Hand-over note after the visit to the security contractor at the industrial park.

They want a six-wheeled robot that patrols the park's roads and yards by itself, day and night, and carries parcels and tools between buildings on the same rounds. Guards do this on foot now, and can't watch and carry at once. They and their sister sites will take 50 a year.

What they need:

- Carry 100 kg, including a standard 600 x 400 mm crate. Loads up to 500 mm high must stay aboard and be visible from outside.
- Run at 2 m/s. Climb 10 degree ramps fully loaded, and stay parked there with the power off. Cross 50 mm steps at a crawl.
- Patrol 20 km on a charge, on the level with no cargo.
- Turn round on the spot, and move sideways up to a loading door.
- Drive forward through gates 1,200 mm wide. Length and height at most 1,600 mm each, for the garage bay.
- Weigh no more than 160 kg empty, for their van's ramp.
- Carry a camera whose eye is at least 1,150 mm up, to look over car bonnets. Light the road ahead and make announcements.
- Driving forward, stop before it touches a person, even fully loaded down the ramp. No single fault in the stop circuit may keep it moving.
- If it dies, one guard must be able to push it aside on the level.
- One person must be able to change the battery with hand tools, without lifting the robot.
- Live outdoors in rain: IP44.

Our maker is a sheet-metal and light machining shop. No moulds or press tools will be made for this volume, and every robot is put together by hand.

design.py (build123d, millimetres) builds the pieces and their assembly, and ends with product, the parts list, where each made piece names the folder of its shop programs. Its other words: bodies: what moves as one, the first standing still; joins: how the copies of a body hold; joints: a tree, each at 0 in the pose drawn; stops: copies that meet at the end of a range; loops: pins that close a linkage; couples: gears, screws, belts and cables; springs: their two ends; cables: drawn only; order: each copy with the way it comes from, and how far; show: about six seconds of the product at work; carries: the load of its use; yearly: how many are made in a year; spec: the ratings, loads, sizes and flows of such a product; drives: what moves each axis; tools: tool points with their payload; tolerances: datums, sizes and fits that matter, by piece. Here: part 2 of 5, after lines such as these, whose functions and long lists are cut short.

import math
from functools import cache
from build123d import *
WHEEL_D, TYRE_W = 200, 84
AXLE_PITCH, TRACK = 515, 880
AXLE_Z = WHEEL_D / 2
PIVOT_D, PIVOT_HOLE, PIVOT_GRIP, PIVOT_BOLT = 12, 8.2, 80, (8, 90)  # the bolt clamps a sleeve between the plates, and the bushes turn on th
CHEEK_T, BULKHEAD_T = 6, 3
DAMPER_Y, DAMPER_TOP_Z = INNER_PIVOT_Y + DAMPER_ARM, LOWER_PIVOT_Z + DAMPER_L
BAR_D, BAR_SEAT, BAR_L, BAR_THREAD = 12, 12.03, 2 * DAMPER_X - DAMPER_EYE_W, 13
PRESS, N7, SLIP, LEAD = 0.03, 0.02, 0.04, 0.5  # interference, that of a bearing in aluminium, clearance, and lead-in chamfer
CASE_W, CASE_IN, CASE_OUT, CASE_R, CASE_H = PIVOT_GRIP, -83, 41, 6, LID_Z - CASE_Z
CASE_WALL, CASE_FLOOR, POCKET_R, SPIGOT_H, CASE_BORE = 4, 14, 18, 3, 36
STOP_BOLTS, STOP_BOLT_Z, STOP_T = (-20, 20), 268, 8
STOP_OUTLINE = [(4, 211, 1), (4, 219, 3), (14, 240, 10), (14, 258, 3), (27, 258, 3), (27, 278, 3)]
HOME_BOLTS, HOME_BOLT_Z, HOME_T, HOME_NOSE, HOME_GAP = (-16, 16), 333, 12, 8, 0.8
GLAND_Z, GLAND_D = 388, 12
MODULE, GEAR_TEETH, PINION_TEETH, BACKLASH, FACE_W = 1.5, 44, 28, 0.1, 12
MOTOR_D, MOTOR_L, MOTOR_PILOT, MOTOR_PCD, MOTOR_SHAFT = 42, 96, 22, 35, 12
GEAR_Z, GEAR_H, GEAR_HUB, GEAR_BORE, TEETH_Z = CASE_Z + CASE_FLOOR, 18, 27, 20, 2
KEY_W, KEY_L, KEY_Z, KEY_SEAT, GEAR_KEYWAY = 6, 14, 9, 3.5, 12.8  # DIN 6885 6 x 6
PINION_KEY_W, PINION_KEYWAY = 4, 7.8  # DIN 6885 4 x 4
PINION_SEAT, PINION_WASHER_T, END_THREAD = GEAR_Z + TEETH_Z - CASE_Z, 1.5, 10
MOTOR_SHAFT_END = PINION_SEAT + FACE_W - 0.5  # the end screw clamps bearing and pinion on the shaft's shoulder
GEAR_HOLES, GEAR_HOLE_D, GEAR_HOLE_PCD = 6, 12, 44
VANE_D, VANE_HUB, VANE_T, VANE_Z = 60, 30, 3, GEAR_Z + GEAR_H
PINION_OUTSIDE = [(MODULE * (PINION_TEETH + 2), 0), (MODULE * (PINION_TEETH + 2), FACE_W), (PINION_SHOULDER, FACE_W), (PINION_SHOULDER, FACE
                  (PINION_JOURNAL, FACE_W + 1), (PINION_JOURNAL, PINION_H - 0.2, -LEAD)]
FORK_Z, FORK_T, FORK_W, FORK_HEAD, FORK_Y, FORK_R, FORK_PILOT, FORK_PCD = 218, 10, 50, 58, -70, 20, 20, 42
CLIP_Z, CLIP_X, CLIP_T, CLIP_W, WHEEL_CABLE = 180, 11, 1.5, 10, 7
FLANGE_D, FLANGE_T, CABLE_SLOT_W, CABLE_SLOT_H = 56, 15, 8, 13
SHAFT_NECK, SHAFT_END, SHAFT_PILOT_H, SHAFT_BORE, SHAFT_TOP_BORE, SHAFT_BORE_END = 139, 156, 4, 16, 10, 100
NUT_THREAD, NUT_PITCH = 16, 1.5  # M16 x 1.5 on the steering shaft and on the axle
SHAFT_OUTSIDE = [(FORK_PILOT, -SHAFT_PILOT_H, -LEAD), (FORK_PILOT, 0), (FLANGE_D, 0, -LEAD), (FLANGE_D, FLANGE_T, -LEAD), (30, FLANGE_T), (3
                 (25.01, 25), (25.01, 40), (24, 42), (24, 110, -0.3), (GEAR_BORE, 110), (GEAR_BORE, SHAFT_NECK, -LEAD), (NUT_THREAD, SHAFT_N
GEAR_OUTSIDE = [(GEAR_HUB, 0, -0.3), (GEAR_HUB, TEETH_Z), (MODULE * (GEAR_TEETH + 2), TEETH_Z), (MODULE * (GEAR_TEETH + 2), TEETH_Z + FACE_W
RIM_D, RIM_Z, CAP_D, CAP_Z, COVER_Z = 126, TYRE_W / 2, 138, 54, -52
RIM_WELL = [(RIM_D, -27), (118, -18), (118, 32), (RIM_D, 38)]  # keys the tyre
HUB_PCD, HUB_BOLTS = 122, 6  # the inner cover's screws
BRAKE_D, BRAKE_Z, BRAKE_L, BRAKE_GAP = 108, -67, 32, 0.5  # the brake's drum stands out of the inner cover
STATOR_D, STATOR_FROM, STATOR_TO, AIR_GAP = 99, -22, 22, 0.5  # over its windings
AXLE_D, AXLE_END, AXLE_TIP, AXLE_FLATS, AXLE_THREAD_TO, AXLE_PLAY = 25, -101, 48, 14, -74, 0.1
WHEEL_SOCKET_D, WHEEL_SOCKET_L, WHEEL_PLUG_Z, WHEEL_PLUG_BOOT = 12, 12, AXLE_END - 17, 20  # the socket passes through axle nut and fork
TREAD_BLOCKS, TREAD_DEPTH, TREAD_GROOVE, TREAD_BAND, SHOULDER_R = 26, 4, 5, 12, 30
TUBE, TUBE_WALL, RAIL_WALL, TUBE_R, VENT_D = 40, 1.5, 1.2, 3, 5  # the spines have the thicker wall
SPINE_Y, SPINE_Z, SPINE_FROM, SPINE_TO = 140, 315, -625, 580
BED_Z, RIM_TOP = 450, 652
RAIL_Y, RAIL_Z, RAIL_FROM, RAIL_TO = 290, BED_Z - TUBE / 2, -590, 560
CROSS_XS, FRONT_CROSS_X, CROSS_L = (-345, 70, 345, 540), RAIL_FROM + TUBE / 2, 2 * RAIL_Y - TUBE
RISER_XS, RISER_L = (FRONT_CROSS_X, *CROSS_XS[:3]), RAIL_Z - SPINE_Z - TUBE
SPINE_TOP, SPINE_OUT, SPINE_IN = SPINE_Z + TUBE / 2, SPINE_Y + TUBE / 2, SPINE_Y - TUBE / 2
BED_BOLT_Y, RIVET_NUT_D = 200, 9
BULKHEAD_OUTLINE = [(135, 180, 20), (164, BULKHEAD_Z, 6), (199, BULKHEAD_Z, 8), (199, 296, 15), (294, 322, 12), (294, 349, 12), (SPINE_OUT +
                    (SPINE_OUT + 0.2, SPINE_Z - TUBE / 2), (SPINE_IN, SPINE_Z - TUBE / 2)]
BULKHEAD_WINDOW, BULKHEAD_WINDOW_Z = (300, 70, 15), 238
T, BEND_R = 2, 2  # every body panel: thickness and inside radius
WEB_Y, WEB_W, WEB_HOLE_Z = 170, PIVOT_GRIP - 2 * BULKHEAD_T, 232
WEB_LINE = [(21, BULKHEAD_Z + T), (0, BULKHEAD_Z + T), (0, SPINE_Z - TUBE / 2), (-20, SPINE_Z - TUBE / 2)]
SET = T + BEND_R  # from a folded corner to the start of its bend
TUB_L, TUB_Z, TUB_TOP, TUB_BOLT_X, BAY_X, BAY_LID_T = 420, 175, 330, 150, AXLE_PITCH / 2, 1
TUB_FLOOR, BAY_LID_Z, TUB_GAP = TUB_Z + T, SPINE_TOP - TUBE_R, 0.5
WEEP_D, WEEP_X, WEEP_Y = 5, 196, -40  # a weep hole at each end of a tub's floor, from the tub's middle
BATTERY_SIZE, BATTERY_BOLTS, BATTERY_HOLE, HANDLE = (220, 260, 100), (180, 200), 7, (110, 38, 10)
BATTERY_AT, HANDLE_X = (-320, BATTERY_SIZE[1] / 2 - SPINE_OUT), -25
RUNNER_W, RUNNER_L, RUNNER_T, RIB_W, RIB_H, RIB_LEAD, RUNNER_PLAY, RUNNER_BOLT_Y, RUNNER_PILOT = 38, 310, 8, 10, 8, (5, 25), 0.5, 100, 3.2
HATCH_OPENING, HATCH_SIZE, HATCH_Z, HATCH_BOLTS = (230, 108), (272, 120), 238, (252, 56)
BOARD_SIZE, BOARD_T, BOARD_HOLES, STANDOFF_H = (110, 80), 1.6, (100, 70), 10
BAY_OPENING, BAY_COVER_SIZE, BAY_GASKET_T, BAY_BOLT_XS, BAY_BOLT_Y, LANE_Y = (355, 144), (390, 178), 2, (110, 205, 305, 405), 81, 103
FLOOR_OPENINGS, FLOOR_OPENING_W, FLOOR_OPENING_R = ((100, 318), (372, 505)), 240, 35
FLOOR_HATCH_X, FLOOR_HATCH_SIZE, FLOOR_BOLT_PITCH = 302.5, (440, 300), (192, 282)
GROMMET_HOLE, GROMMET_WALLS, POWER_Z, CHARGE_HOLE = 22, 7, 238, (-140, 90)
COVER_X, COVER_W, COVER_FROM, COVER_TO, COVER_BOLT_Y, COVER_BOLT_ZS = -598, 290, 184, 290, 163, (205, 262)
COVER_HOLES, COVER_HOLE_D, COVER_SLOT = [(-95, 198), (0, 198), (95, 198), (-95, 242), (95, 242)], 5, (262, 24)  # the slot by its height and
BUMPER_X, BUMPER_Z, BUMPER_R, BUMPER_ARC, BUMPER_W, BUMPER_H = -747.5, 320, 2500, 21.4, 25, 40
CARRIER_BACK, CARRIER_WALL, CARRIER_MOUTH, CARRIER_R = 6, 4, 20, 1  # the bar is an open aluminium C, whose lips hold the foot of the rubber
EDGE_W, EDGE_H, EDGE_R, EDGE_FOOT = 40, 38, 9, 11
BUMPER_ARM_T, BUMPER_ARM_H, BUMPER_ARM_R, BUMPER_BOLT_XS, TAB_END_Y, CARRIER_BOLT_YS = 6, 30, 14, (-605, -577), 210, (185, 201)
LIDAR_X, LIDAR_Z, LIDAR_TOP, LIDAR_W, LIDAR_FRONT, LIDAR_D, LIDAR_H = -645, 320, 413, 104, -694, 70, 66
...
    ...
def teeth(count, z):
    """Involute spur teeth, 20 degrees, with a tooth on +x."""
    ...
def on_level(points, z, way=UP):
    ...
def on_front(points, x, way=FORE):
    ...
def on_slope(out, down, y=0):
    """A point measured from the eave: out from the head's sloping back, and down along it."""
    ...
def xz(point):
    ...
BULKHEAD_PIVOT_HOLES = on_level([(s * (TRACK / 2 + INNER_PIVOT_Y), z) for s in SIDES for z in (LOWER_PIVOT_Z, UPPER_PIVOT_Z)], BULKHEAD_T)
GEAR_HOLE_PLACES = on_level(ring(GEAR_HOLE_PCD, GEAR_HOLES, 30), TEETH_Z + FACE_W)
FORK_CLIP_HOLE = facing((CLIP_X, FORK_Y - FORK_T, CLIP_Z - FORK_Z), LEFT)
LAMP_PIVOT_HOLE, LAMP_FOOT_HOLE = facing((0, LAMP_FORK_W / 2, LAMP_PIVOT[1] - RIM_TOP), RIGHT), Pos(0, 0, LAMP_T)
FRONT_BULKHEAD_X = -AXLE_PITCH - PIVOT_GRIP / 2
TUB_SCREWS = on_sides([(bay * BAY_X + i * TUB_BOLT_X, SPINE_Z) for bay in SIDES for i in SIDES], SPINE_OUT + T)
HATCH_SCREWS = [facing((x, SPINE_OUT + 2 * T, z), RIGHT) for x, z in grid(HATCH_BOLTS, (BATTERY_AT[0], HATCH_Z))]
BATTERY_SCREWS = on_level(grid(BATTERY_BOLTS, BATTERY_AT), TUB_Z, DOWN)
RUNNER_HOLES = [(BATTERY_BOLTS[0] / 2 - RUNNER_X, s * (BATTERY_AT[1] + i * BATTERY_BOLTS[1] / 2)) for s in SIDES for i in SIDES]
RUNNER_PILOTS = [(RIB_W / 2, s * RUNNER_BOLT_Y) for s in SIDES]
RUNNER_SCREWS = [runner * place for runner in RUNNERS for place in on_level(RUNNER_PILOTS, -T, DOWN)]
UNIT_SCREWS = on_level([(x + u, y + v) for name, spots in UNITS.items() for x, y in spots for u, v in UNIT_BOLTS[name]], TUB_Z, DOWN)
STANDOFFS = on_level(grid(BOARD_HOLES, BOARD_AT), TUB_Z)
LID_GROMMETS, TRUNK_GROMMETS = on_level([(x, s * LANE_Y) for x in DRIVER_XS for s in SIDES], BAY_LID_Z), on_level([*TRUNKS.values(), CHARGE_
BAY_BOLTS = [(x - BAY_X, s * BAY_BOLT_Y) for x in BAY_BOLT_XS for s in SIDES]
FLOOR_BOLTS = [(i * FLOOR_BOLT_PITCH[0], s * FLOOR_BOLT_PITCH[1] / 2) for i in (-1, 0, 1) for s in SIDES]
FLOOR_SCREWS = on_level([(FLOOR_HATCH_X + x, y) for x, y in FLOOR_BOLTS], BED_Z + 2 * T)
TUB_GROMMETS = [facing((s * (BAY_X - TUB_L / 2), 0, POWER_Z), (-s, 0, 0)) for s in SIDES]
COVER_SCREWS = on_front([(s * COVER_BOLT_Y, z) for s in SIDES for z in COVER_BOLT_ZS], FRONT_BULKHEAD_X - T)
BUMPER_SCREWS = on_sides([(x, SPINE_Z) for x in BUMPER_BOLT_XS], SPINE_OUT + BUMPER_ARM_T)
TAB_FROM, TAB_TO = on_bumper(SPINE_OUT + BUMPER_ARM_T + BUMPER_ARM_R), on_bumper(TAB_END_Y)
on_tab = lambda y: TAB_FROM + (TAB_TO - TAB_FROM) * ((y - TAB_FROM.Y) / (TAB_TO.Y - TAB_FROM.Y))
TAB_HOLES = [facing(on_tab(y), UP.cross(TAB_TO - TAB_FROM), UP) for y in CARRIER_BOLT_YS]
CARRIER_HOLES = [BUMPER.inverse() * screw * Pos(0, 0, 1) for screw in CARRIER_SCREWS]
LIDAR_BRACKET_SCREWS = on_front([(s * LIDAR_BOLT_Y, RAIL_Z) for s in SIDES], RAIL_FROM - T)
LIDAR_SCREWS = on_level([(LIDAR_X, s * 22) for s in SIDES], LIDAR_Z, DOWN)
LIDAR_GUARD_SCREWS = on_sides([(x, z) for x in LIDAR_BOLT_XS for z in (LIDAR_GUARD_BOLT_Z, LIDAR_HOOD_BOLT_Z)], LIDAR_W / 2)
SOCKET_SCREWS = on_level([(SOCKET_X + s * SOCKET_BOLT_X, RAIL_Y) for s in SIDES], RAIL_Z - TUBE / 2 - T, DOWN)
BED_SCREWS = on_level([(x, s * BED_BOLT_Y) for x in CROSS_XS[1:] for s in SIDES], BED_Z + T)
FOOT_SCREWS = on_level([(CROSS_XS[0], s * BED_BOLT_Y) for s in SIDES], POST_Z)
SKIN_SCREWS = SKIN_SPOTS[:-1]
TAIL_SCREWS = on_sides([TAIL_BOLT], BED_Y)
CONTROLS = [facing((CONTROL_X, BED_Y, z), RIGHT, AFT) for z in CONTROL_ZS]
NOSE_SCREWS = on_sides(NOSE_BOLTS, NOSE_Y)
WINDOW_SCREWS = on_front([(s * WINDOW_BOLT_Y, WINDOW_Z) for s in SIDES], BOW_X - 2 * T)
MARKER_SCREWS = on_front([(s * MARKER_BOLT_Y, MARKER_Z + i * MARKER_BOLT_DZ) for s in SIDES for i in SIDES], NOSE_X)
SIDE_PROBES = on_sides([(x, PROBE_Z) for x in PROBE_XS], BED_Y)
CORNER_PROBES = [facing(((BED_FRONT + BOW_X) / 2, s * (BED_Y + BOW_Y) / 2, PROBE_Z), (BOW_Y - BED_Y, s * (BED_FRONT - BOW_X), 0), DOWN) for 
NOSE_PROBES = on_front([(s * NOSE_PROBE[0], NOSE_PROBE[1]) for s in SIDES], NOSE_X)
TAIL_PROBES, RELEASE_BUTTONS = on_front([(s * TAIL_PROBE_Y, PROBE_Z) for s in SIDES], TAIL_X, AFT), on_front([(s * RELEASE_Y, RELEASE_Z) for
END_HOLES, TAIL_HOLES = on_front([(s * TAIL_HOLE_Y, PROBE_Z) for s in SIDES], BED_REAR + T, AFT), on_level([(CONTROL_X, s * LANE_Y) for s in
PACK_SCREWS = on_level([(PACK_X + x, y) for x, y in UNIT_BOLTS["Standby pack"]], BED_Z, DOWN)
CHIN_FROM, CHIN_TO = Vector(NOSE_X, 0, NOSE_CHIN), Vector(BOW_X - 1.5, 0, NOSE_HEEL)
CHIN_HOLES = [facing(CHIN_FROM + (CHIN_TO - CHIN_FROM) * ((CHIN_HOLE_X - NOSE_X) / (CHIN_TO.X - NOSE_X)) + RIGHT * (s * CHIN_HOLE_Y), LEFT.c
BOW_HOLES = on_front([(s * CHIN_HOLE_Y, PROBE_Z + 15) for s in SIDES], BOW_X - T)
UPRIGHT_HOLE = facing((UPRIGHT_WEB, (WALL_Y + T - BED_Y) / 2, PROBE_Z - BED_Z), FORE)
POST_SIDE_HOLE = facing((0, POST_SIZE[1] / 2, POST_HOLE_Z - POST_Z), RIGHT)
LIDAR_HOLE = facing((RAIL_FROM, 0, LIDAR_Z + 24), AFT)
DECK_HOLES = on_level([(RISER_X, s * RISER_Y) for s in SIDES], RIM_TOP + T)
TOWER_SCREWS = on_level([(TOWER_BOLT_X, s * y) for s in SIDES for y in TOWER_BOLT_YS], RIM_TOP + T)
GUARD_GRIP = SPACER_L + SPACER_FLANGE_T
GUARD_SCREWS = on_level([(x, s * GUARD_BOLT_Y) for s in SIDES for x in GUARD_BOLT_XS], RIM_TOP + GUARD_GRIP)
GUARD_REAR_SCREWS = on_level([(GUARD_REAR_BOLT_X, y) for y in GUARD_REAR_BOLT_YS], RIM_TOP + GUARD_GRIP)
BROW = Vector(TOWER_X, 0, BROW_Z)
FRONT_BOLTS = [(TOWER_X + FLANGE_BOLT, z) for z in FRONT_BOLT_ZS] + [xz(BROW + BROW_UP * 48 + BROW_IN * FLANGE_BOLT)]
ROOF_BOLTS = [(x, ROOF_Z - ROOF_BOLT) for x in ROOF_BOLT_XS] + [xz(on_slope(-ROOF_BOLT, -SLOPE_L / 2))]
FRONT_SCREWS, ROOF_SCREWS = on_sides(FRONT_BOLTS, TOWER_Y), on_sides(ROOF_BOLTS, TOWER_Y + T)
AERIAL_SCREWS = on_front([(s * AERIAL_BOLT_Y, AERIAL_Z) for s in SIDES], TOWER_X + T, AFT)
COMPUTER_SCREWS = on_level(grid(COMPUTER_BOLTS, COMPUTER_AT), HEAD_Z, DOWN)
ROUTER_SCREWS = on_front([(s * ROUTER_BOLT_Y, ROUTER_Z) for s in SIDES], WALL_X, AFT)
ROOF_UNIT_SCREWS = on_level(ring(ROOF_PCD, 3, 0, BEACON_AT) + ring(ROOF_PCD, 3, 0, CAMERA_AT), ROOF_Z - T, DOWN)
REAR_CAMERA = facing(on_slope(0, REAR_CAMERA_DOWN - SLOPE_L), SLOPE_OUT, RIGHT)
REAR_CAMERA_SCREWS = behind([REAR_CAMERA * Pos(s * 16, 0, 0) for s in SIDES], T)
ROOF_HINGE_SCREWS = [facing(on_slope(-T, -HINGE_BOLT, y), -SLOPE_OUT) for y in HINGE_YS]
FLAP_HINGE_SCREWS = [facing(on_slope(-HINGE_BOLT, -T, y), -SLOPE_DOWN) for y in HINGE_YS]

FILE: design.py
def make_steering_shaft():
    """Origin in the flange's underside. The wheel's lead enters by the slot, and twists freely along the bore."""
    # the slot is packed with sealing putty, which is not drawn
    with BuildPart() as part:
        revolve(turned(*SHAFT_OUTSIDE, (SHAFT_TOP_BORE + 0.5, SHAFT_END), (SHAFT_TOP_BORE, SHAFT_END - 0.4), (SHAFT_TOP_BORE, SHAFT_BORE_END + 1.1), (SHAFT_BORE, SHAFT_BORE_END), (SHAFT_BORE, -SHAFT_PILOT_H)), Axis.Z)
        drill(on_level(ring(FORK_PCD, 4, 45), FLANGE_T), 6, FLANGE_T)
        block((-CABLE_SLOT_W / 2, CABLE_SLOT_W / 2), (-FLANGE_D, 0), (-SHAFT_PILOT_H, CABLE_SLOT_H), Mode.SUBTRACT)
        with BuildSketch(Plane.YZ.offset(GEAR_BORE / 2 - KEY_SEAT)):
            with Locations((0, GEAR_Z + KEY_Z - FORK_Z)):
                SlotOverall(KEY_L, KEY_W, rotation=90)
        extrude(amount=KEY_W, mode=Mode.SUBTRACT)
        block((AXLE_FLATS / 2, NUT_THREAD), (-NUT_THREAD, NUT_THREAD), (SHAFT_NECK, SHAFT_END), Mode.SUBTRACT)  # the flat that clocks the home vane
    return part.part


def make_steering_gear():
    with BuildPart() as part:
        revolve(turned((0, 0), GEAR_OUTSIDE[0], (GEAR_HUB, TEETH_Z + 1), (VANE_HUB, TEETH_Z + 1), GEAR_OUTSIDE[-1], (0, GEAR_H)), Axis.Z)
        extrude(teeth(GEAR_TEETH, TEETH_Z), FACE_W)
        bore = GEAR_BORE + PRESS
        revolve(turned((0, 0), (bore + 2 * LEAD, 0), (bore, LEAD), (bore, GEAR_H), (0, GEAR_H)), Axis.Z, mode=Mode.SUBTRACT)
        block((0, GEAR_KEYWAY), (-KEY_W / 2, KEY_W / 2), (0, GEAR_H), Mode.SUBTRACT)
        drill(GEAR_HOLE_PLACES, GEAR_HOLE_D, FACE_W)
    return part.part


def make_pinion():
    top = PINION_OUTSIDE[-1][1]
    with BuildPart() as part:
        extrude(teeth(PINION_TEETH, 0), FACE_W)
        revolve(turned((0, FACE_W), *PINION_OUTSIDE[2:], (0, top)), Axis.Z)
        revolve(turned((0, 0), (MOTOR_SHAFT + 2 * LEAD, 0), (MOTOR_SHAFT, LEAD), (MOTOR_SHAFT, top), (0, top)), Axis.Z, mode=Mode.SUBTRACT)
        block((0, PINION_KEYWAY), (-PINION_KEY_W / 2, PINION_KEY_W / 2), (0, top), Mode.SUBTRACT)
    return part.part


def make_home_vane():
    """A half disc under the shaft nut: its edge passes the home switch when the wheel is straight."""
    with BuildPart() as part:
        with BuildSketch():
            Circle(VANE_D / 2)
            Rectangle(VANE_D, VANE_D, align=(Align.MAX, Align.CENTER), mode=Mode.SUBTRACT)
            Circle(VANE_HUB / 2)
        extrude(amount=VANE_T)
        with BuildSketch():
            Circle(NUT_THREAD / 2 + 0.1)
            with Locations((AXLE_FLATS / 2 + 0.1, 0)):
                Rectangle(NUT_THREAD, NUT_THREAD, align=(Align.MIN, Align.CENTER), mode=Mode.SUBTRACT)
        extrude(amount=VANE_T, mode=Mode.SUBTRACT)
    return part.part


def make_stop_block():
    """Origin between its screws."""
    with BuildPart() as part:
        extrude(outline(Plane.XY, mirrored([(x, z - STOP_BOLT_Z, r) for x, z, r in STOP_OUTLINE])), STOP_T)
        drill(on_level([(x, 0) for x in STOP_BOLTS], STOP_T), CLEARANCE[5], STOP_T)
    return part.part


def make_fork():
    """Origin in the top face, on the steering axis."""
    drop, half = AXLE_Z - FORK_Z, FORK_W / 2
    with BuildPart() as part:
        extrude(strip(Plane.YZ, [(0, 0), (FORK_Y - FORK_T, 0), (FORK_Y - FORK_T, drop)], FORK_T, FORK_R), half, both=True)
        rod(FORK_HEAD, -FORK_T, 0)
        leg = Plane((0, FORK_Y, drop), x_dir=AFT, z_dir=LEFT)
        with BuildSketch(leg):
            Circle(half)
        extrude(amount=FORK_T)
        with BuildSketch(leg):
            Circle(NUT_THREAD / 2 + 0.1)
            Rectangle(AXLE_FLATS + 0.2, FORK_W, mode=Mode.INTERSECT)
        extrude(amount=FORK_T, mode=Mode.SUBTRACT)
        rod(FORK_PILOT + 0.2, -FORK_T, 0, Mode.SUBTRACT)
        drill(on_level(ring(FORK_PCD, 4, 45), 0), CLEARANCE[6], FORK_T)
        drill([FORK_CLIP_HOLE], 4, FORK_T)
    return part.part


def make_cable_clip():
    """Origin on the fork's leg, under the cable, which runs along y."""
    r = WHEEL_CABLE / 2 + 1
    with BuildPart() as part:
        block((0, CLIP_X + CLIP_W / 2), (-CLIP_W / 2, CLIP_W / 2), (0, CLIP_T))
        with Locations(facing((0, 0, r), RIGHT)):
            Cylinder(r, CLIP_W)
            Cylinder(WHEEL_CABLE / 2 + 0.1, CLIP_W, mode=Mode.SUBTRACT)
        drill(on_level([(CLIP_X, 0)], CLIP_T), CLEARANCE[4])
    return part.part


def make_steering_motor():
    """Origin in its flange."""
    with BuildPart() as part:
        revolve(turned((0, -MOTOR_L), (MOTOR_D, -MOTOR_L, -2), (MOTOR_D, -68), (MOTOR_D - 3, -68), (MOTOR_D - 3, -65), (MOTOR_D, -65), (MOTOR_D, 0, -LEAD),
                       (MOTOR_PILOT - SLIP, 0), (MOTOR_PILOT - SLIP, 2, -LEAD), (15.1, 2), (15.1, -20), (0, -20)), Axis.Z)
        drill(on_level(ring(MOTOR_PCD, 4, 45), 0), 4, 9)
    return part.part


def make_motor_shaft():
    """With its key, and an M4 centre hole (DIN 332)."""
    with BuildPart() as part:
        revolve(turned((0, -19.9), (15, -19.9), (15, PINION_SEAT), (MOTOR_SHAFT - SLIP, PINION_SEAT), (MOTOR_SHAFT - SLIP, MOTOR_SHAFT_END, -LEAD), (0, MOTOR_SHAFT_END)), Axis.Z)
        block((0, PINION_KEYWAY - 0.3), (-PINION_KEY_W / 2, PINION_KEY_W / 2), (PINION_SEAT + 1, PINION_SEAT + FACE_W - 1))
        drill([Pos(0, 0, MOTOR_SHAFT_END)], 4, END_THREAD)
    return part.part


def make_key():
    with BuildPart() as part:
        with BuildSketch():
            SlotOverall(KEY_L, KEY_W)
        extrude(amount=KEY_W)
    return part.part


def make_home_switch():
    """Origin on its sensing nose; y is up."""
    low = HOME_BOLT_Z - VANE_Z - VANE_T / 2
    with BuildPart() as part:
        extrude(outline(Plane.XY, mirrored([(12, low - 16, 4), (24, low - 4, 4), (24, low + 18, 3), (11, low + 22), (9, 22, 2)])), HOME_T)
        rod(HOME_NOSE, VANE_D / 2 + HOME_GAP - CASE_OUT, 0)
        drill(on_level([(x, low) for x in HOME_BOLTS], HOME_T), CLEARANCE[4], HOME_T)
    return part.part


def make_gland():
    with BuildPart() as part:
        extrude(hexagon(15), 4)
        revolve(turned((0, -CASE_WALL), (GLAND_D, -CASE_WALL), (GLAND_D, 6), (16, 6), (16, 18, 4), (0, 18)), Axis.Z)
        rod(7.4, -CASE_WALL, 18, Mode.SUBTRACT)
    return part.part


# ================================================================ hub wheel: one bought unit, whose windings, magnets, encoder and bearings stay undrawn
def make_axle():
    """The motor's fixed part, with stator and parking brake. Its flats take the torque into the fork; its leads end in the socket at its tip."""
    tip = AXLE_END - WHEEL_SOCKET_L
    with BuildPart() as part:
        revolve(turned((0, tip), (WHEEL_SOCKET_D, tip, -LEAD), (WHEEL_SOCKET_D, AXLE_END), (NUT_THREAD, AXLE_END, -1), (NUT_THREAD, FORK_Y),
                       (AXLE_D, FORK_Y, -LEAD), (AXLE_D, AXLE_TIP, -LEAD), (0, AXLE_TIP)), Axis.Z)
        rod(STATOR_D, STATOR_FROM, STATOR_TO)
        revolve(turned((0, BRAKE_Z), (BRAKE_D, BRAKE_Z, 3), (BRAKE_D, BRAKE_Z + BRAKE_L), (0, BRAKE_Z + BRAKE_L)), Axis.Z)
        for s in SIDES:
            block((s * AXLE_FLATS / 2, s * NUT_THREAD), (-NUT_THREAD, NUT_THREAD), (AXLE_END, FORK_Y), Mode.SUBTRACT)
    return part.part


def make_hub_shell():
    """The motor's turning part: rim, closed outer cap, and the inner cover with its sunk screws."""
    recess, floor, bore, end = BRAKE_D + 2 * BRAKE_GAP, BRAKE_Z + BRAKE_L + AXLE_PLAY, AXLE_D + AXLE_PLAY, AXLE_TIP + AXLE_PLAY
    screws = on_level(ring(HUB_PCD, HUB_BOLTS), COVER_Z, DOWN)
    with BuildPart() as part:
        revolve(turned((recess, COVER_Z), (CAP_D, COVER_Z, 3), (CAP_D, -RIM_Z, -LEAD), (RIM_D, -RIM_Z), *RIM_WELL, (RIM_D, RIM_Z), (CAP_D, RIM_Z, -LEAD), (CAP_D, CAP_Z, 7),
                       (0, CAP_Z), (0, end), (bore, end), (bore, floor), (recess, floor)), Axis.Z)
        rod(STATOR_D + 2 * AIR_GAP, floor, RIM_Z - 4, Mode.SUBTRACT)
        sunk_heads(screws, 6)
    return part.part


def make_tyre():
    """Solid, with a middle row of blocks staggered against the two shoulder rows."""
    # A worn one is cut off, and a new one bonded on.
    def section(d, inset):
        return turned((RIM_D, inset - RIM_Z, -LEAD), (d, inset - RIM_Z, SHOULDER_R), (d, RIM_Z - inset, SHOULDER_R), (RIM_D, RIM_Z - inset, -LEAD), *reversed(RIM_WELL))

    with BuildPart() as part:
        revolve(section(WHEEL_D, 0.5), Axis.Z)
        for z, height, start in ((-RIM_Z, RIM_Z - TREAD_BAND, 0), (-TREAD_BAND, 2 * TREAD_BAND, 180 / TREAD_BLOCKS), (TREAD_BAND, RIM_Z - TREAD_BAND, 0)):
            with BuildSketch(Plane.XY.offset(z)):
                with PolarLocations(WHEEL_D / 2, TREAD_BLOCKS, start):
                    Rectangle(SHOULDER_R, TREAD_GROOVE)
            extrude(amount=height, mode=Mode.SUBTRACT)
        for s in SIDES:
            revolve(turned(*[(WHEEL_D + i * SHOULDER_R, s * TREAD_BAND + j * TREAD_GROOVE / 2) for i, j in ((-1, -1), (1, -1), (1, 1), (-1, 1))]), Axis.Z, mode=Mode.SUBTRACT)
        revolve(section(WHEEL_D - 2 * TREAD_DEPTH, 0), Axis.Z)
    return part.part


def make_wheel_plug():
    """An angled plug with a coupling nut; its boot points up the fork."""
    with BuildPart() as part:
        revolve(turned((WHEEL_SOCKET_D, AXLE_END - 2), (16, AXLE_END - 2, -LEAD), (16, AXLE_END - WHEEL_SOCKET_L), (14, AXLE_END - WHEEL_SOCKET_L), (14, WHEEL_PLUG_Z - 7, 3),
                       (0, WHEEL_PLUG_Z - 7), (0, AXLE_END - WHEEL_SOCKET_L), (WHEEL_SOCKET_D, AXLE_END - WHEEL_SOCKET_L)), Axis.Z)
        with Locations(facing((0, 0, WHEEL_PLUG_Z), LEFT)):
            Cylinder(4.8, WHEEL_PLUG_BOOT, align=RISING)
    return part.part


# ================================================================ chassis
def make_spine():
    """The right one, about its own axis; turned over, it is the left one."""
    with BuildPart() as part:
        extrude(tube_section(Plane.YZ.offset(SPINE_FROM)), SPINE_TO - SPINE_FROM)
        xs = [p.position.X for p in TUB_SCREWS + BUMPER_SCREWS if p.position.Y > 0]
        drill([facing((x, TUBE / 2, 0), RIGHT) for x in xs], RIVET_NUT_D)
    return part.part


def make_left_rail():
    with BuildPart() as part:
        extrude(tube_section(Plane.YZ.offset(RAIL_FROM), wall=RAIL_WALL), RAIL_TO - RAIL_FROM)
    return part.part


def make_right_rail():
    with BuildPart() as part:
        add(make_left_rail())
        drill(on_level([(p.position.X, 0) for p in SOCKET_SCREWS], -TUBE / 2, DOWN), RIVET_NUT_D)
    return part.part


def make_cross_member():
    with BuildPart() as part:
        extrude(tube_section(Plane.XZ, wall=RAIL_WALL), CROSS_L / 2, both=True)
        drill(on_level([(0, s * BED_BOLT_Y) for s in SIDES], TUBE / 2), RIVET_NUT_D)
    return part.part


def make_front_member():
    with BuildPart() as part:
        extrude(tube_section(Plane.XZ, wall=RAIL_WALL), CROSS_L / 2, both=True)
        drill(on_front([(s * LIDAR_BOLT_Y, 0) for s in SIDES], -TUBE / 2), RIVET_NUT_D)
    return part.part


def make_riser():
    with BuildPart() as part:
        extrude(tube_section(Plane.XY, wall=RAIL_WALL), RISER_L)
        drill(on_front([(0, RISER_L / 2)], -TUBE / 2), VENT_D)  # vent for welding
    return part.part


def make_bulkhead():
    """Carries the arm pivots and damper bars of both sides; x is the robot's y, y its height."""
    with BuildPart() as part:
        extrude(outline(Plane.XY, mirrored(BULKHEAD_OUTLINE[:-1])), BULKHEAD_T)
        with BuildSketch():
            with Locations((0, BULKHEAD_WINDOW_Z)):
                RectangleRounded(*BULKHEAD_WINDOW)
        extrude(amount=BULKHEAD_T, mode=Mode.SUBTRACT)
        drill(BULKHEAD_PIVOT_HOLES, PIVOT_HOLE)
        drill(on_level([(s * (TRACK / 2 + DAMPER_Y), DAMPER_TOP_Z) for s in SIDES], BULKHEAD_T), BAR_D + 0.3)
        drill(on_level([(s * COVER_BOLT_Y, z) for s in SIDES for z in COVER_BOLT_ZS], BULKHEAD_T), 3)
    return part.part


def make_web():
    """A Z that boxes in the lower pivot and ties a pair of bulkheads to the spine, against the push of the wheel."""
    with BuildPart() as part:
        extrude(strip(Plane.YZ, WEB_LINE), WEB_W / 2, both=True)
        drill([facing((0, 0, WEB_HOLE_Z), RIGHT)], GROMMET_HOLE)
    return part.part


def bay_lid(bay):
    with BuildPart() as part:
        Box(TUB_L, 2 * SPINE_IN, BAY_LID_T, align=HANGING)
        for places, d in ((LID_GROMMETS, GROMMET_HOLE), (TRUNK_GROMMETS, LEAD_HOLE)):
            drill([Pos(-bay * BAY_X, 0, -BAY_LID_Z) * p for p in places], d)
    return part.part


def make_battery_lid():
    return bay_lid(-1)


def make_drive_lid():
    with BuildPart() as part:
        add(bay_lid(1))
        with BuildSketch():
            RectangleRounded(*BAY_OPENING, 6)
        extrude(amount=-BAY_LID_T, mode=Mode.SUBTRACT)
        drill(on_level(BAY_BOLTS, 0), CLINCH[4][0])
    return part.part


def cover_plate(size, bolts, t=T):
    with BuildPart() as part:
        with BuildSketch():
            RectangleRounded(*size, 4)
            with Locations(*bolts):
                Circle(CLEARANCE[4] / 2, mode=Mode.SUBTRACT)
        extrude(amount=t)
    return part.part


def make_bay_cover():
    return cover_plate(BAY_COVER_SIZE, BAY_BOLTS)


def make_bay_gasket():
    """Drawn squeezed."""
    with BuildPart() as part:
        add(cover_plate(BAY_COVER_SIZE, BAY_BOLTS, BAY_GASKET_T))
        with BuildSketch():
            RectangleRounded(*BAY_OPENING, 6)
        extrude(amount=BAY_GASKET_T, mode=Mode.SUBTRACT)
    return part.part

def tub(bay):
    """A belly tub: its sides lie against the spines, its ends rise between them; its corners are welded shut."""
    y, x, middle, shoulder, relief = SPINE_OUT + T, TUB_L / 2, bay * BAY_X, SPINE_Z - TUBE / 2 - TUB_GAP, TUB_Z + SET + 1
    with BuildPart() as part:
        extrude(strip(Plane.YZ.offset(middle - x + SET), [(-y, TUB_TOP), (-y, TUB_Z), (y, TUB_Z), (y, TUB_TOP)]), TUB_L - 2 * SET)
        for s in SIDES:
            end = middle + s * x
            extrude(*flange((end, SET - y, TUB_Z), (end, y - SET, TUB_Z), (-s, 0, 0), UP, shoulder - TUB_Z))
            block((end, end - s * T), (TUB_GAP - SPINE_OUT, SPINE_OUT - TUB_GAP), (relief, shoulder))
            block((end, end - s * T), (TUB_GAP - SPINE_IN, SPINE_IN - TUB_GAP), (POWER_Z, BAY_LID_Z - BAY_LID_T - TUB_GAP))
            block((middle - x, middle + x), (s * SPINE_OUT, s * y), (relief, TUB_TOP))
        drill(TUB_SCREWS, CLEARANCE[6])
        drill(TUB_GROMMETS, GROMMET_HOLE)
        drill(on_level([(middle + s * WEEP_X, s * WEEP_Y) for s in SIDES], TUB_FLOOR), WEEP_D)
    return part.part


def make_battery_tub():
    with BuildPart() as part:
        add(tub(-1))
        with BuildSketch(Plane((BATTERY_AT[0], SPINE_OUT, HATCH_Z), x_dir=AFT, z_dir=LEFT)):
            RectangleRounded(*HATCH_OPENING, 2)
        extrude(amount=T, both=True, mode=Mode.SUBTRACT)
        drill(HATCH_SCREWS, CLINCH[4][0])
        drill(BATTERY_SCREWS, BATTERY_HOLE)
        drill(RUNNER_SCREWS, CLEARANCE[4])
    return part.part


def rib_plan():
    """The rib of a runner, tapered at both ends to lead the battery in."""
    half = [(RIB_W, RUNNER_L / 2), (RIB_LEAD[0], RUNNER_L / 2), (0, RUNNER_L / 2 - RIB_LEAD[1])]
    return half + [(x, -y) for x, y in reversed(half)]


def make_runner():
    """Origin in the underside, below the rib's guiding face. Either end may face the hatch."""
    with BuildPart() as part:
        block((RIB_W - RUNNER_W, RIB_W), (-RUNNER_L / 2, RUNNER_L / 2), (0, RUNNER_T))
        extrude(outline(Plane.XY.offset(RUNNER_T), rib_plan()), RIB_H, dir=UP)
        drill(on_level(RUNNER_HOLES, RUNNER_T), BATTERY_HOLE, RUNNER_T)
        drill(on_level(RUNNER_PILOTS, RUNNER_T + RIB_H), RUNNER_PILOT, RUNNER_T + RIB_H)
    return part.part


def make_drive_tub():
    with BuildPart() as part:
        add(tub(1))
        drill(UNIT_SCREWS, CLEARANCE[4])
        drill(behind(STANDOFFS, 0), 4.2)
    return part.part


def make_hatch():
    return cover_plate(HATCH_SIZE, grid(HATCH_BOLTS))


def make_front_cover():
    y, foot = COVER_W / 2, COVER_BOLT_Y + 9
    with BuildPart() as part:
        line = [(FRONT_BULKHEAD_X - T, foot), (FRONT_BULKHEAD_X - T, y), (COVER_X, y), (COVER_X, -y), (FRONT_BULKHEAD_X - T, -y), (FRONT_BULKHEAD_X - T, -foot)]
        extrude(strip(Plane.XY.offset(COVER_FROM), line), COVER_TO - COVER_FROM)
        drill(COVER_SCREWS, CLEARANCE[3])
        drill(on_front(COVER_HOLES, COVER_X), COVER_HOLE_D)
        with BuildSketch(Plane.YZ.offset(COVER_X)):
            with Locations((0, COVER_SLOT[0])):
                SlotOverall(COVER_SLOT[1], COVER_HOLE_D)
        extrude(amount=T, mode=Mode.SUBTRACT)
    return part.part


def bowed(section):
    """Sweeps a section on the bumper's centre line along the bumper's arc."""
    axis = Axis((BUMPER_R, 0, 0), UP)
    revolve(section.rotate(axis, -BUMPER_ARC / 2), axis, BUMPER_ARC)


def carrier_section():
    """The bar's C, which opens forward."""
    back, front, top, r = BUMPER_W / 2, -BUMPER_W / 2, BUMPER_H / 2, CARRIER_R
    lip, roof, mouth = front + CARRIER_WALL, top - CARRIER_WALL, CARRIER_MOUTH / 2
    return outline(Plane.XZ, about_level([(back, top, r), (front, top, r), (front, mouth, r), (lip, mouth, r), (lip, roof, r), (back - CARRIER_BACK, roof, r)]))


def make_bumper_bar():
    with BuildPart() as part:
        bowed(carrier_section())
        drill(CARRIER_HOLES, CLEARANCE[5], CARRIER_BACK + 2)
    return part.part


def make_bumper_edge():
    """A rubber contact edge, drawn into the bar from one end by its T-shaped foot. Its depth stops the robot from creep speed; going forward, the lidar's zone stops it first."""
    back, neck, foot = -BUMPER_W / 2, CARRIER_MOUTH / 2, BUMPER_H / 2 - CARRIER_WALL
    lip = back + CARRIER_WALL
    with BuildPart() as part:
        bowed(outline(Plane.XZ, about_level([(lip + EDGE_FOOT, foot, 2), (lip, foot, CARRIER_R), (lip, neck), (back, neck), (back, EDGE_H / 2), (back - EDGE_W, EDGE_H / 2, EDGE_R)])))
    return part.part


def make_bumper_arm():
    """The right one, about the height of the spine's middle; turned over, it is the left one. Its tab lies on the back of the bar."""
    line = [(TAB_TO.X, TAB_TO.Y), (on_tab(SPINE_OUT).X, SPINE_OUT), (BUMPER_BOLT_XS[1] + 13, SPINE_OUT)]
    with BuildPart() as part:
        extrude(strip(Plane.XY, line, BUMPER_ARM_T, BUMPER_ARM_R), BUMPER_ARM_H / 2, both=True)
        drill([facing((x, SPINE_OUT + BUMPER_ARM_T, 0), RIGHT) for x in BUMPER_BOLT_XS], CLEARANCE[6])
        drill(TAB_HOLES, 5, BUMPER_ARM_T)
    return part.part


def make_lidar_bracket():
    y, back = LIDAR_W / 2 - T, RAIL_FROM
    with BuildPart() as part:
        extrude(strip(Plane.XZ, [(LIDAR_FRONT + 5, LIDAR_Z), (back, LIDAR_Z), (back, BED_Z - 3)]), y - SET, both=True)
        for s in SIDES:
            extrude(*flange((back, s * y, LIDAR_Z + 6), (back, s * y, LIDAR_TOP - 3), (0, -s, 0), FORE, 52))
        lidar_gap()
        drill(LIDAR_BRACKET_SCREWS, CLEARANCE[6])
        drill(LIDAR_SCREWS, CLEARANCE[4])
        drill([LIDAR_HOLE], LEAD_HOLE)  # for the lidar's lead
        drill(LIDAR_GUARD_SCREWS, CLINCH[4][0])
    return part.part


def lidar_gap():
    block((LIDAR_FRONT, LIDAR_GAP_END), (-LIDAR_W, LIDAR_W), LIDAR_GAP, Mode.SUBTRACT)


def lidar_band(low, high):
    y, back = LIDAR_W / 2, RAIL_FROM - SET
    extrude(strip(Plane.XY.offset(low), [(back, y), (LIDAR_FRONT, y), (LIDAR_FRONT, -y), (back, -y)]), high - low)
    drill(LIDAR_GUARD_SCREWS, CLEARANCE[4])


def make_lidar_guard():
    with BuildPart() as part:
        lidar_band(LIDAR_Z, LIDAR_GAP[1] - 0.3)  # guard and hood part at the top of the slot
        lidar_gap()
    return part.part


def make_lidar_hood():
    y, top = LIDAR_W / 2 - SET, LIDAR_TOP + T
    with BuildPart() as part:
        lidar_band(LIDAR_GAP[1], top - SET)
        extrude(*flange((LIDAR_FRONT, -y, top), (LIDAR_FRONT, y, top), DOWN, AFT, RAIL_FROM - SET - LIDAR_FRONT))
    return part.part


def make_socket_bracket():
    top, y = RAIL_Z - TUBE / 2, RAIL_Y + TUBE / 2
    with BuildPart() as part:
        extrude(strip(Plane.YZ.offset(SOCKET_X - SOCKET_W / 2), [(y, SOCKET_Z - 24), (y, top), (RAIL_Y - 14, top)]), SOCKET_W)
        drill(SOCKET_SCREWS, CLEARANCE[6])
        drill([facing((SOCKET_X, y, SOCKET_Z), RIGHT)], CONTROL_HOLE)
    return part.part


# ================================================================ bed
def make_bed_tub():
    rim, wall = BED_Y - T - 0.3, WALL_Y
    with BuildPart() as part:
        line = [(-rim, RIM_TOP - T), (-wall, RIM_TOP - T), (-wall, BED_Z), (wall, BED_Z), (wall, RIM_TOP - T), (rim, RIM_TOP - T)]
        extrude(strip(Plane.YZ.offset(BED_FRONT), line), BED_REAR - BED_FRONT)
        block((BOW_X + T, BED_FRONT), (10 - wall, wall - 10), (BED_Z, BED_Z + T))
        drill(BED_SCREWS + FOOT_SCREWS, CLEARANCE[6], POST_FOOT_T + T)
        drill(GUARD_SCREWS, CLINCH[5][0], GUARD_GRIP + T)
        with BuildSketch(Plane.XY.offset(BED_Z)):
            for start, end in FLOOR_OPENINGS:
                with Locations(((start + end) / 2, 0)):
                    RectangleRounded(end - start, FLOOR_OPENING_W, FLOOR_OPENING_R)
        extrude(amount=T, mode=Mode.SUBTRACT)
        drill(FLOOR_SCREWS, CLINCH[4][0])
        drill(on_level([(x, s * DRAIN_Y) for x in DRAIN_XS for s in SIDES], BED_Z + T), DRAIN_D)
    return part.part


def make_floor_hatch():
    return cover_plate(FLOOR_HATCH_SIZE, FLOOR_BOLTS)


def make_bed_end():
    """Its lower flange is the floor of the tail."""
    y, top, end = BED_Y - T, RIM_TOP - T, TAIL_X - T - LAP_GAP
    with BuildPart() as part:
        extrude(strip(Plane.XZ, [(GUARD_REAR, top), (BED_REAR, top), (BED_REAR, BED_Z), (end, BED_Z)]), y - SET, both=True)
        for s in SIDES:
            extrude(*flange((BED_REAR, s * y, BED_Z + 6), (BED_REAR, s * y, top - 8), (0, -s, 0), AFT, 26))
            block((BED_REAR + SET + 1, end), (s * (y - SET), s * (y - LAP_GAP)), (BED_Z, BED_Z + T))
        drill(TAIL_SCREWS, CLINCH[4][0])
        drill(GUARD_REAR_SCREWS, CLINCH[5][0], GUARD_GRIP + 2 * T)
        drill(END_HOLES, LEAD_HOLE)
        drill(TAIL_HOLES, GROMMET_HOLE)
        drill(PACK_SCREWS, CLEARANCE[4])
    return part.part


def make_tail():
    top = RIM_TOP
    with BuildPart() as part:
        extrude(strip(Plane.YZ.offset(BED_REAR + 1), [(BED_Y, BED_Z), (BED_Y, top), (-BED_Y, top), (-BED_Y, BED_Z)]), TAIL_X - SET - BED_REAR - 1)
        extrude(*flange((TAIL_X, SET - BED_Y, top), (TAIL_X, BED_Y - SET, top), FORE, DOWN, top - BED_Z))
        for s in SIDES:
            block((TAIL_X - SET, TAIL_X - 0.5), (s * BED_Y, s * (BED_Y - T)), (BED_Z, top - SET - 1))
            block((TAIL_X - T, TAIL_X), (s * (BED_Y - SET), s * (BED_Y - T - LAP_GAP)), (BED_Z, top - SET - 1))
        drill(TAIL_SCREWS, CLEARANCE[4])
        drill(GUARD_REAR_SCREWS, CLEARANCE[5], GUARD_GRIP + T)
        drill(CONTROLS + RELEASE_BUTTONS, CONTROL_HOLE)
        drill(TAIL_PROBES, PROBE_HOLE)
    return part.part


def skin_slots(side):
    """An upright slot over each of that side's screws."""
    with BuildSketch(Plane.XZ.offset(-side * (BED_Y - T / 2))) as sketch:
        with Locations(*[(p.position.X, p.position.Z + SKIN_SLOT / 2) for p in SKIN_SCREWS if p.position.Y * side > 0]):
            SlotCenterToCenter(SKIN_SLOT, CLEARANCE[4], rotation=90)
    return sketch.sketch


def make_left_skin():
    with BuildPart() as part:
        extrude(strip(Plane.YZ.offset(BED_FRONT + 1.5), [(-BED_Y, RIM_TOP), (-BED_Y, BED_Z), (SKIN_HEM - BED_Y, BED_Z)]), BED_REAR - BED_FRONT - 2)
        extrude(skin_slots(-1), T, both=True, mode=Mode.SUBTRACT)
        drill(SIDE_PROBES, PROBE_HOLE)
    return part.part


def make_right_skin():
    with BuildPart() as part:
        add(mirror(make_left_skin(), Plane.XZ, mode=Mode.PRIVATE))
        extrude(skin_slots(1), T, both=True, mode=Mode.SUBTRACT)
        drill([facing((PLUG_AT[0], BED_Y, PLUG_AT[1]), RIGHT)], 14)
    return part.part


def make_upright():
    """A Z between tub and skin. Origin on the skin's inner face, in line with the screws, at the bed's underside."""
    depth, web = BED_Y - T - WALL_Y, UPRIGHT_WEB
    with BuildPart() as part:
        extrude(strip(Plane.XY.offset(6), [(12, 0), (web, 0), (web, T - depth), (web - 22, T - depth)]), RIM_TOP - BED_Z - 14)
        drill([facing((0, 0, z - BED_Z), RIGHT) for z in SKIN_BOLT_ZS], CLINCH[4][0])
        drill([UPRIGHT_HOLE], LEAD_HOLE)
    return part.part


def make_bow():
    with BuildPart() as part:
        extrude(strip(Plane.XY.offset(BED_Z), [(BED_FRONT, BED_Y), (BOW_X, BOW_Y), (BOW_X, -BOW_Y), (BED_FRONT, -BED_Y)]), RIM_TOP - T - BED_Z)
        for s in SIDES:  # the seats of the lamp lugs
            block((BOW_X, BED_FRONT + T), (s * LUG_Y, s * BED_Y), (RIM_TOP - LUG_T, RIM_TOP), Mode.SUBTRACT)
        drill(CORNER_PROBES, PROBE_HOLE)
        drill(BOW_HOLES, LEAD_HOLE)
        drill(WINDOW_SCREWS, CLINCH[4][0], 4 * T)
    return part.part


def make_deck():
    """Closes the bow and the nose from above, carries the tower, and folds down as the bed's front wall."""
    y = FRONT_WALL_Y
    half = [(BED_FRONT - SET - 1, y), (LUG_X, y), (LUG_X, LUG_Y), (BOW_X, LUG_Y), (BOW_X, NOSE_Y), (NOSE_X, NOSE_Y, 3)]
    with BuildPart() as part:
        extrude(outline(Plane.XY.offset(RIM_TOP - T), about_level(half)), T)
        extrude(*flange((BED_FRONT, -y, RIM_TOP), (BED_FRONT, y, RIM_TOP), FORE, DOWN, RIM_TOP - BED_Z - T))
        drill(TOWER_SCREWS, CLINCH[6][0])
        drill(DECK_HOLES, RISER_HOLE)
    return part.part


def make_lamp_lug():
    """The right one, about the middle of its thickness; turned over, it is the left one. It lies on the bow, and reaches back to the tub's rim."""
    (front, back), (inner, outer) = ([middle + s * size / 2 for s in SIDES] for middle, size in ((LAMP_PIVOT[0], LAMP_FOOT_L), (LAMP_Y, LAMP_FORK_W)))
    ear = [((BED_FRONT + BOW_X) / 2, (BED_Y + BOW_Y) / 2, 3), (back, outer, 6), (front, outer, 6), (front, inner, 6)]
    root = [(BOW_X, LUG_Y), (LUG_X, LUG_Y), (LUG_X, FRONT_WALL_Y), (BED_FRONT, FRONT_WALL_Y), (BED_FRONT, BED_Y)]
    with BuildPart() as part:
        extrude(outline(Plane.XY, root + ear), LUG_T / 2, both=True)
        drill(on_level([(LAMP_PIVOT[0], LAMP_Y)], LUG_T / 2), CLINCH[6][0], LUG_T)
    return part.part


def make_nose_carrier():
    y = NOSE_Y - T
    with BuildPart() as part:
        extrude(strip(Plane.XY.offset(NOSE_CHIN + 15), [(NOSE_X + 7, -y), (BOW_X, -y), (BOW_X, y), (NOSE_X + 7, y)]), RIM_TOP - T - NOSE_CHIN - 15)
        drill(NOSE_SCREWS, CLINCH[4][0])
        drill(WINDOW_SCREWS, CLEARANCE[4])
        drill(BOW_HOLES, LEAD_HOLE)
        with BuildSketch(Plane.YZ.offset(BOW_X)):
            with Locations((0, CARRIER_WINDOW[0])):
                RectangleRounded(*CARRIER_WINDOW[1:], 10)
        extrude(amount=-T, mode=Mode.SUBTRACT)
    return part.part


def make_nose():
    top, back = RIM_TOP - T - 0.5, BOW_X - 0.5
    with BuildPart() as part:
        extrude(strip(Plane.XZ, [(NOSE_X, top), xz(CHIN_FROM), xz(CHIN_TO)]), NOSE_Y - SET, both=True)
        for s in SIDES:
            extrude(*flange((NOSE_X, s * NOSE_Y, NOSE_CHIN + SET), (NOSE_X, s * NOSE_Y, top), (0, -s, 0), AFT, back - NOSE_X))
            cheek = [(NOSE_X + SET + 1, NOSE_CHIN + SET), (NOSE_X + SET + 1, NOSE_CHIN), (back, NOSE_HEEL), (back, NOSE_CHIN + SET)]
            extrude(outline(Plane.XZ.offset(-s * (NOSE_Y - T / 2)), cheek), T / 2, both=True)
        drill(CHIN_HOLES, RISER_HOLE)
        with BuildSketch(Plane.YZ.offset(NOSE_X)):
            with Locations((0, WINDOW_Z)):
                SlotOverall(WINDOW_W, WINDOW_H)
            with Locations(*[(s * MARKER_Y, MARKER_Z) for s in SIDES]):
                RectangleRounded(MARKER_W, MARKER_H, 4)
        extrude(amount=T, mode=Mode.SUBTRACT)
        drill(NOSE_PROBES, PROBE_HOLE)
        drill(MARKER_SCREWS, CLEARANCE[3])
        drill(NOSE_SCREWS, CLEARANCE[4])
    return part.part


def make_lamp_bracket():
    """An upright U. Origin in its underside, on its screw."""
    x, y = LAMP_FOOT_L / 2, LAMP_FORK_W / 2
    with BuildPart() as part:
        extrude(strip(Plane.YZ, [(-y, LAMP_FOOT_H), (-y, 0), (y, 0), (y, LAMP_FOOT_H)], LAMP_T, LAMP_BEND_R), x, both=True)
        fillet(part.edges().filter_by(Axis.Y).group_by(Axis.Z)[-1], 10)
        drill([LAMP_PIVOT_HOLE], CLEARANCE[6], LAMP_FORK_W)
        drill([LAMP_FOOT_HOLE], CLEARANCE[6])
    return part.part


GUARD_H, GUARD_END_W, GUARD_FOOT_FROM, GUARD_FOOT_TO = GUARD_TOP - RIM_TOP, 2 * (GUARD_Y - GUARD_T), BED_FRONT + 2 * GUARD_T, GUARD_REAR - GUARD_T
GUARD_FOOT_L, GUARD_FOOT_X = GUARD_FOOT_TO - GUARD_FOOT_FROM, (GUARD_FOOT_FROM + GUARD_FOOT_TO) / 2


def make_guard_side():
    """The right one, about its middle height; turned over, it is the left one. Its front is bent in hot, and closes on the tower's side."""
    line = [(GUARD_REAR, GUARD_Y), (BED_FRONT, GUARD_Y), (WALL_X - GUARD_LAP, TOWER_Y + GUARD_TIP)]
    with BuildPart() as part:
        extrude(strip(Plane.XY, line, GUARD_T, GUARD_BEND_R), GUARD_H / 2, both=True)
    return part.part


def make_guard_end():
    with BuildPart() as part:
        Box(GUARD_END_W, GUARD_H, GUARD_T, align=RISING)
    return part.part


def guard_foot(length, bolts):
    """Slotted, since acrylic grows more than the bed."""
    with BuildPart() as part:
        with BuildSketch():
            Rectangle(length, GUARD_FOOT_W)
            with Locations(*[(x, 0) for x in bolts]):
                SlotCenterToCenter(5, SPACER_D + 0.4, mode=Mode.SUBTRACT)
        extrude(amount=GUARD_FOOT_T)
    return part.part


def make_guard_side_foot():
    return guard_foot(GUARD_FOOT_L, [x - GUARD_FOOT_X for x in GUARD_BOLT_XS])


def make_guard_end_foot():
    return guard_foot(GUARD_END_W - 2 * GUARD_FOOT_W, GUARD_REAR_BOLT_YS)


def make_guard_spacer():
    """Origin under the screw's head."""
    with BuildPart() as part:
        revolve(turned((5.3, 0), (SPACER_FLANGE, 0), (SPACER_FLANGE, -SPACER_FLANGE_T), (SPACER_D, -SPACER_FLANGE_T), (SPACER_D, -GUARD_GRIP), (5.3, -GUARD_GRIP)), Axis.Z)
    return part.part


# ================================================================ tower
def make_tower_side():
    """Both sides alike; drawn in the middle plane, y being its thickness."""
    top = ROOF_Z - SET
    brow = BROW + BROW_UP * ((top - BROW_Z) / BROW_UP.Z)
    ridge = on_slope(-SET, 0) - SLOPE_DOWN * ((top - on_slope(-SET, 0).Z) / -SLOPE_DOWN.Z)
    under = on_slope((HEAD_X - EAVE.X) / SLOPE_OUT.X, 0)
    corners = [(TOWER_X, RIM_TOP), (WALL_X, RIM_TOP), (WALL_X, HEAD_Z, 2), (HEAD_X, HEAD_Z), xz(under), xz(on_slope(-SET, 0)), (*xz(ridge), 2), xz(brow), (TOWER_X, BROW_Z, SET)]
    with BuildPart() as part:
        extrude(outline(Plane.XZ, corners), T / 2, both=True)
        with BuildSketch(Plane.XZ):
            with Locations(GRILLE_AT):
                Circle(GRILLE_HOLE / 2)
                for k in range(1, GRILLE_RINGS + 1):
                    with PolarLocations(k * GRILLE_PITCH, 6 * k):
                        Circle(GRILLE_HOLE / 2)
                with GridLocations(SPEAKER_BOLTS, SPEAKER_BOLTS, 2, 2):
                    Circle(CLEARANCE[4] / 2)
            with Locations(*FRONT_BOLTS):
                Circle(CLEARANCE[4] / 2)
            with Locations(*ROOF_BOLTS):
                Circle(CLINCH[4][0] / 2)
        extrude(amount=T, both=True, mode=Mode.SUBTRACT)
    return part.part


def make_tower_wall():
    """Foot, back of the front wall, floor of the head and its rear lip."""
    with BuildPart() as part:
        line = [(NOSE_X - LAP_GAP, RIM_TOP), (WALL_X, RIM_TOP), (WALL_X, HEAD_Z), (HEAD_X, HEAD_Z), (HEAD_X, HEAD_Z + LIP_H)]
        extrude(strip(Plane.XZ, line), TOWER_Y - T, both=True)
        drill(TOWER_SCREWS, CLEARANCE[6])
        drill(DECK_HOLES, RISER_HOLE)
        drill(COMPUTER_SCREWS + ROUTER_SCREWS, CLEARANCE[4])
        with BuildSketch(Plane.YZ.offset(WALL_X)):
            with Locations((0, VENT_Z)):
                SlotOverall(VENT_W, VENT_H)
        extrude(amount=-T, mode=Mode.SUBTRACT)
    return part.part


def make_vent_filter():
    with BuildPart() as part:
        casing((VENT_W + 16, VENT_H + 16, 3))
    return part.part


def make_tower_post():
    with BuildPart() as part:
        extrude(tube_section(Plane.XY, *POST_SIZE, T), POST_L)
        drill(on_front([(0, POST_VENT_Z)], POST_SIZE[0] / 2, AFT), VENT_D)  # vent and drain
        drill([POST_SIDE_HOLE], VENT_D, POST_SIZE[1])
    return part.part


def make_post_foot():
    """Origin under its screw; y points outward."""
    reach = TOWER_Y - BED_BOLT_Y + 5
    with BuildPart() as part:
        with BuildSketch():
            with Locations((0, reach - POST_FOOT_L / 2)):
                RectangleRounded(POST_SIZE[0] + 10, POST_FOOT_L, 4)
            Circle(CLEARANCE[6] / 2, mode=Mode.SUBTRACT)
        extrude(amount=POST_FOOT_T)
    return part.part


def make_front_panel():
    y, top = TOWER_Y - T, ROOF_Z - T
    crest = BROW + BROW_UP * ((top - BROW_Z) / BROW_UP.Z)
    with BuildPart() as part:
        extrude(strip(Plane.XZ, [(crest.X + 22, top), xz(crest), (TOWER_X, BROW_Z), (TOWER_X, RIM_TOP), (NOSE_X - 1, RIM_TOP)]), y - LAP_GAP, both=True)
        for s in SIDES:
            for foot, up, inward, start, end in ((Vector(TOWER_X, 0, RIM_TOP), UP, AFT, 6, BROW_Z - RIM_TOP - 16), (BROW, BROW_UP, BROW_IN, 26, 72)):
                corner = foot + RIGHT * (s * y)
                with Locations(facing(corner + up * (start - 1), up, inward)):
                    Box(2 * T, 2 * SET, end - start + 2, align=RISING, mode=Mode.SUBTRACT)
                extrude(*flange(corner + up * start, corner + up * end, (0, -s, 0), inward, FLANGE_W))
        with BuildSketch(Plane.YZ.offset(TOWER_X)):
            with Locations((0, SLOT_Z)):
                SlotOverall(SLOT_W, SLOT_H)
            with Locations((0, AERIAL_Z)):
                Circle(5)
        extrude(amount=T, mode=Mode.SUBTRACT)
        drill(FRONT_SCREWS, CLINCH[4][0])
        drill(AERIAL_SCREWS, CLEARANCE[4])
    return part.part


def make_roof():
    y, ridge = TOWER_Y + T, Vector(ROOF_REAR, 0, ROOF_Z)
    mitre = (FORE + SLOPE_DOWN).normalized()
    with BuildPart() as part:
        extrude(strip(Plane.XZ, [xz(EAVE), xz(ridge), (BROW_X, ROOF_Z)]), y - SET, both=True)
        for s in SIDES:
            side = RIGHT * (s * y)
            extrude(*flange((BROW_X + 6, s * y, ROOF_Z), ridge + side + FORE * SET, (0, -s, 0), DOWN, ROOF_FLANGE_W))
            extrude(*flange(ridge + side + SLOPE_DOWN * SET, EAVE + side, (0, -s, 0), -SLOPE_OUT, ROOF_FLANGE_W))
            with BuildSketch(Plane(ridge + side, x_dir=mitre, z_dir=(0, -s, 0))):
                Rectangle(4 * ROOF_FLANGE_W, 1)
            extrude(amount=SET, mode=Mode.SUBTRACT)
            fillet(part.edges().filter_by(Axis.Y).sort_by_distance((BROW_X + 6, s * y, ROOF_Z - ROOF_FLANGE_W))[0], ROOF_FLANGE_R)
        drill(ROOF_SCREWS + ROOF_UNIT_SCREWS + REAR_CAMERA_SCREWS + ROOF_HINGE_SCREWS, CLEARANCE[4])
        drill(on_level([BEACON_AT, CAMERA_AT], ROOF_Z) + [REAR_CAMERA], ROOF_HOLE)
        drill(on_level([BUTTON_AT], ROOF_Z), CONTROL_HOLE)
        drill(on_level([SATELLITE_AT], ROOF_Z), PROBE_HOLE)
    return part.part


FLAP_X = HEAD_X + T
FLAP_ELBOW = xz(on_slope((FLAP_X - EAVE.X) / SLOPE_OUT.X, 0))


def make_flap():
    """It closes the back of the head and ends at the head's floor, with a finger tab in the middle."""
    edge = HEAD_Z + SET + 1
    with BuildPart() as part:
        extrude(strip(Plane.XZ, [(FLAP_X, edge), FLAP_ELBOW, xz(on_slope(-SET, 0))]), TOWER_Y - SET, both=True)
        extrude(strip(Plane.XZ, [(FLAP_X + FLAP_GRIP, HEAD_Z + T), (FLAP_X, HEAD_Z + T), (FLAP_X, edge)]), FLAP_GRIP_W / 2, both=True)
        drill(FLAP_HINGE_SCREWS, CLEARANCE[4])
    return part.part

def make_flap_seal():
    """On the flap's inner face: it presses on the tower's sides, and on the roof along the hinge."""
    y, top = TOWER_Y - T + FLAP_SEAL_BITE, FLAP_SEAL_BITE - T
    line = [(FLAP_X, HEAD_Z + LIP_H + LAP_GAP), FLAP_ELBOW, xz(on_slope(top, 0))]
    with BuildPart() as part:
        for s in SIDES:
            plane = Plane.XZ.offset(s * (y - FLAP_SEAL_W / 2))
            extrude(strip(plane, line, T + FLAP_SEAL_T), FLAP_SEAL_W / 2, both=True)
            extrude(strip(plane, line), FLAP_SEAL_W / 2, both=True, mode=Mode.SUBTRACT)
        extrude(strip(Plane.XZ, [xz(on_slope(out, -T)) for out in (top - 8, top)], FLAP_SEAL_T), y, both=True)
    return part.part


def make_aerial_cover():
    """Origin in the middle of its back; z points forward."""
    wall = 2.5
    with BuildPart() as part:
        for inset, mode in ((0, Mode.ADD), (wall, Mode.SUBTRACT)):
            plan = mirrored([(AERIAL_W / 2 - 2 * inset, 0), (AERIAL_W / 2 - 2 * inset, 1), (AERIAL_FACE_W / 2 - inset / 2, AERIAL_DEPTH - inset, 3)])
            extrude(outline(Plane.XZ, plan), AERIAL_H / 2 - inset, both=True, mode=mode)
        with GridLocations(2 * AERIAL_BOLT_Y, 0, 2, 1):
            Cylinder(5.5, AERIAL_DEPTH - 1, align=RISING)
        drill(on_level([(s * AERIAL_BOLT_Y, 0) for s in SIDES], 0, DOWN), 3.2, 14)
    return part.part


def make_safety_board():
    with BuildPart() as part:
        with BuildSketch():
            RectangleRounded(*BOARD_SIZE, 3)
            with GridLocations(*BOARD_HOLES, 2, 2):
                Circle(1.6, mode=Mode.SUBTRACT)
        extrude(amount=BOARD_T)
    return part.part
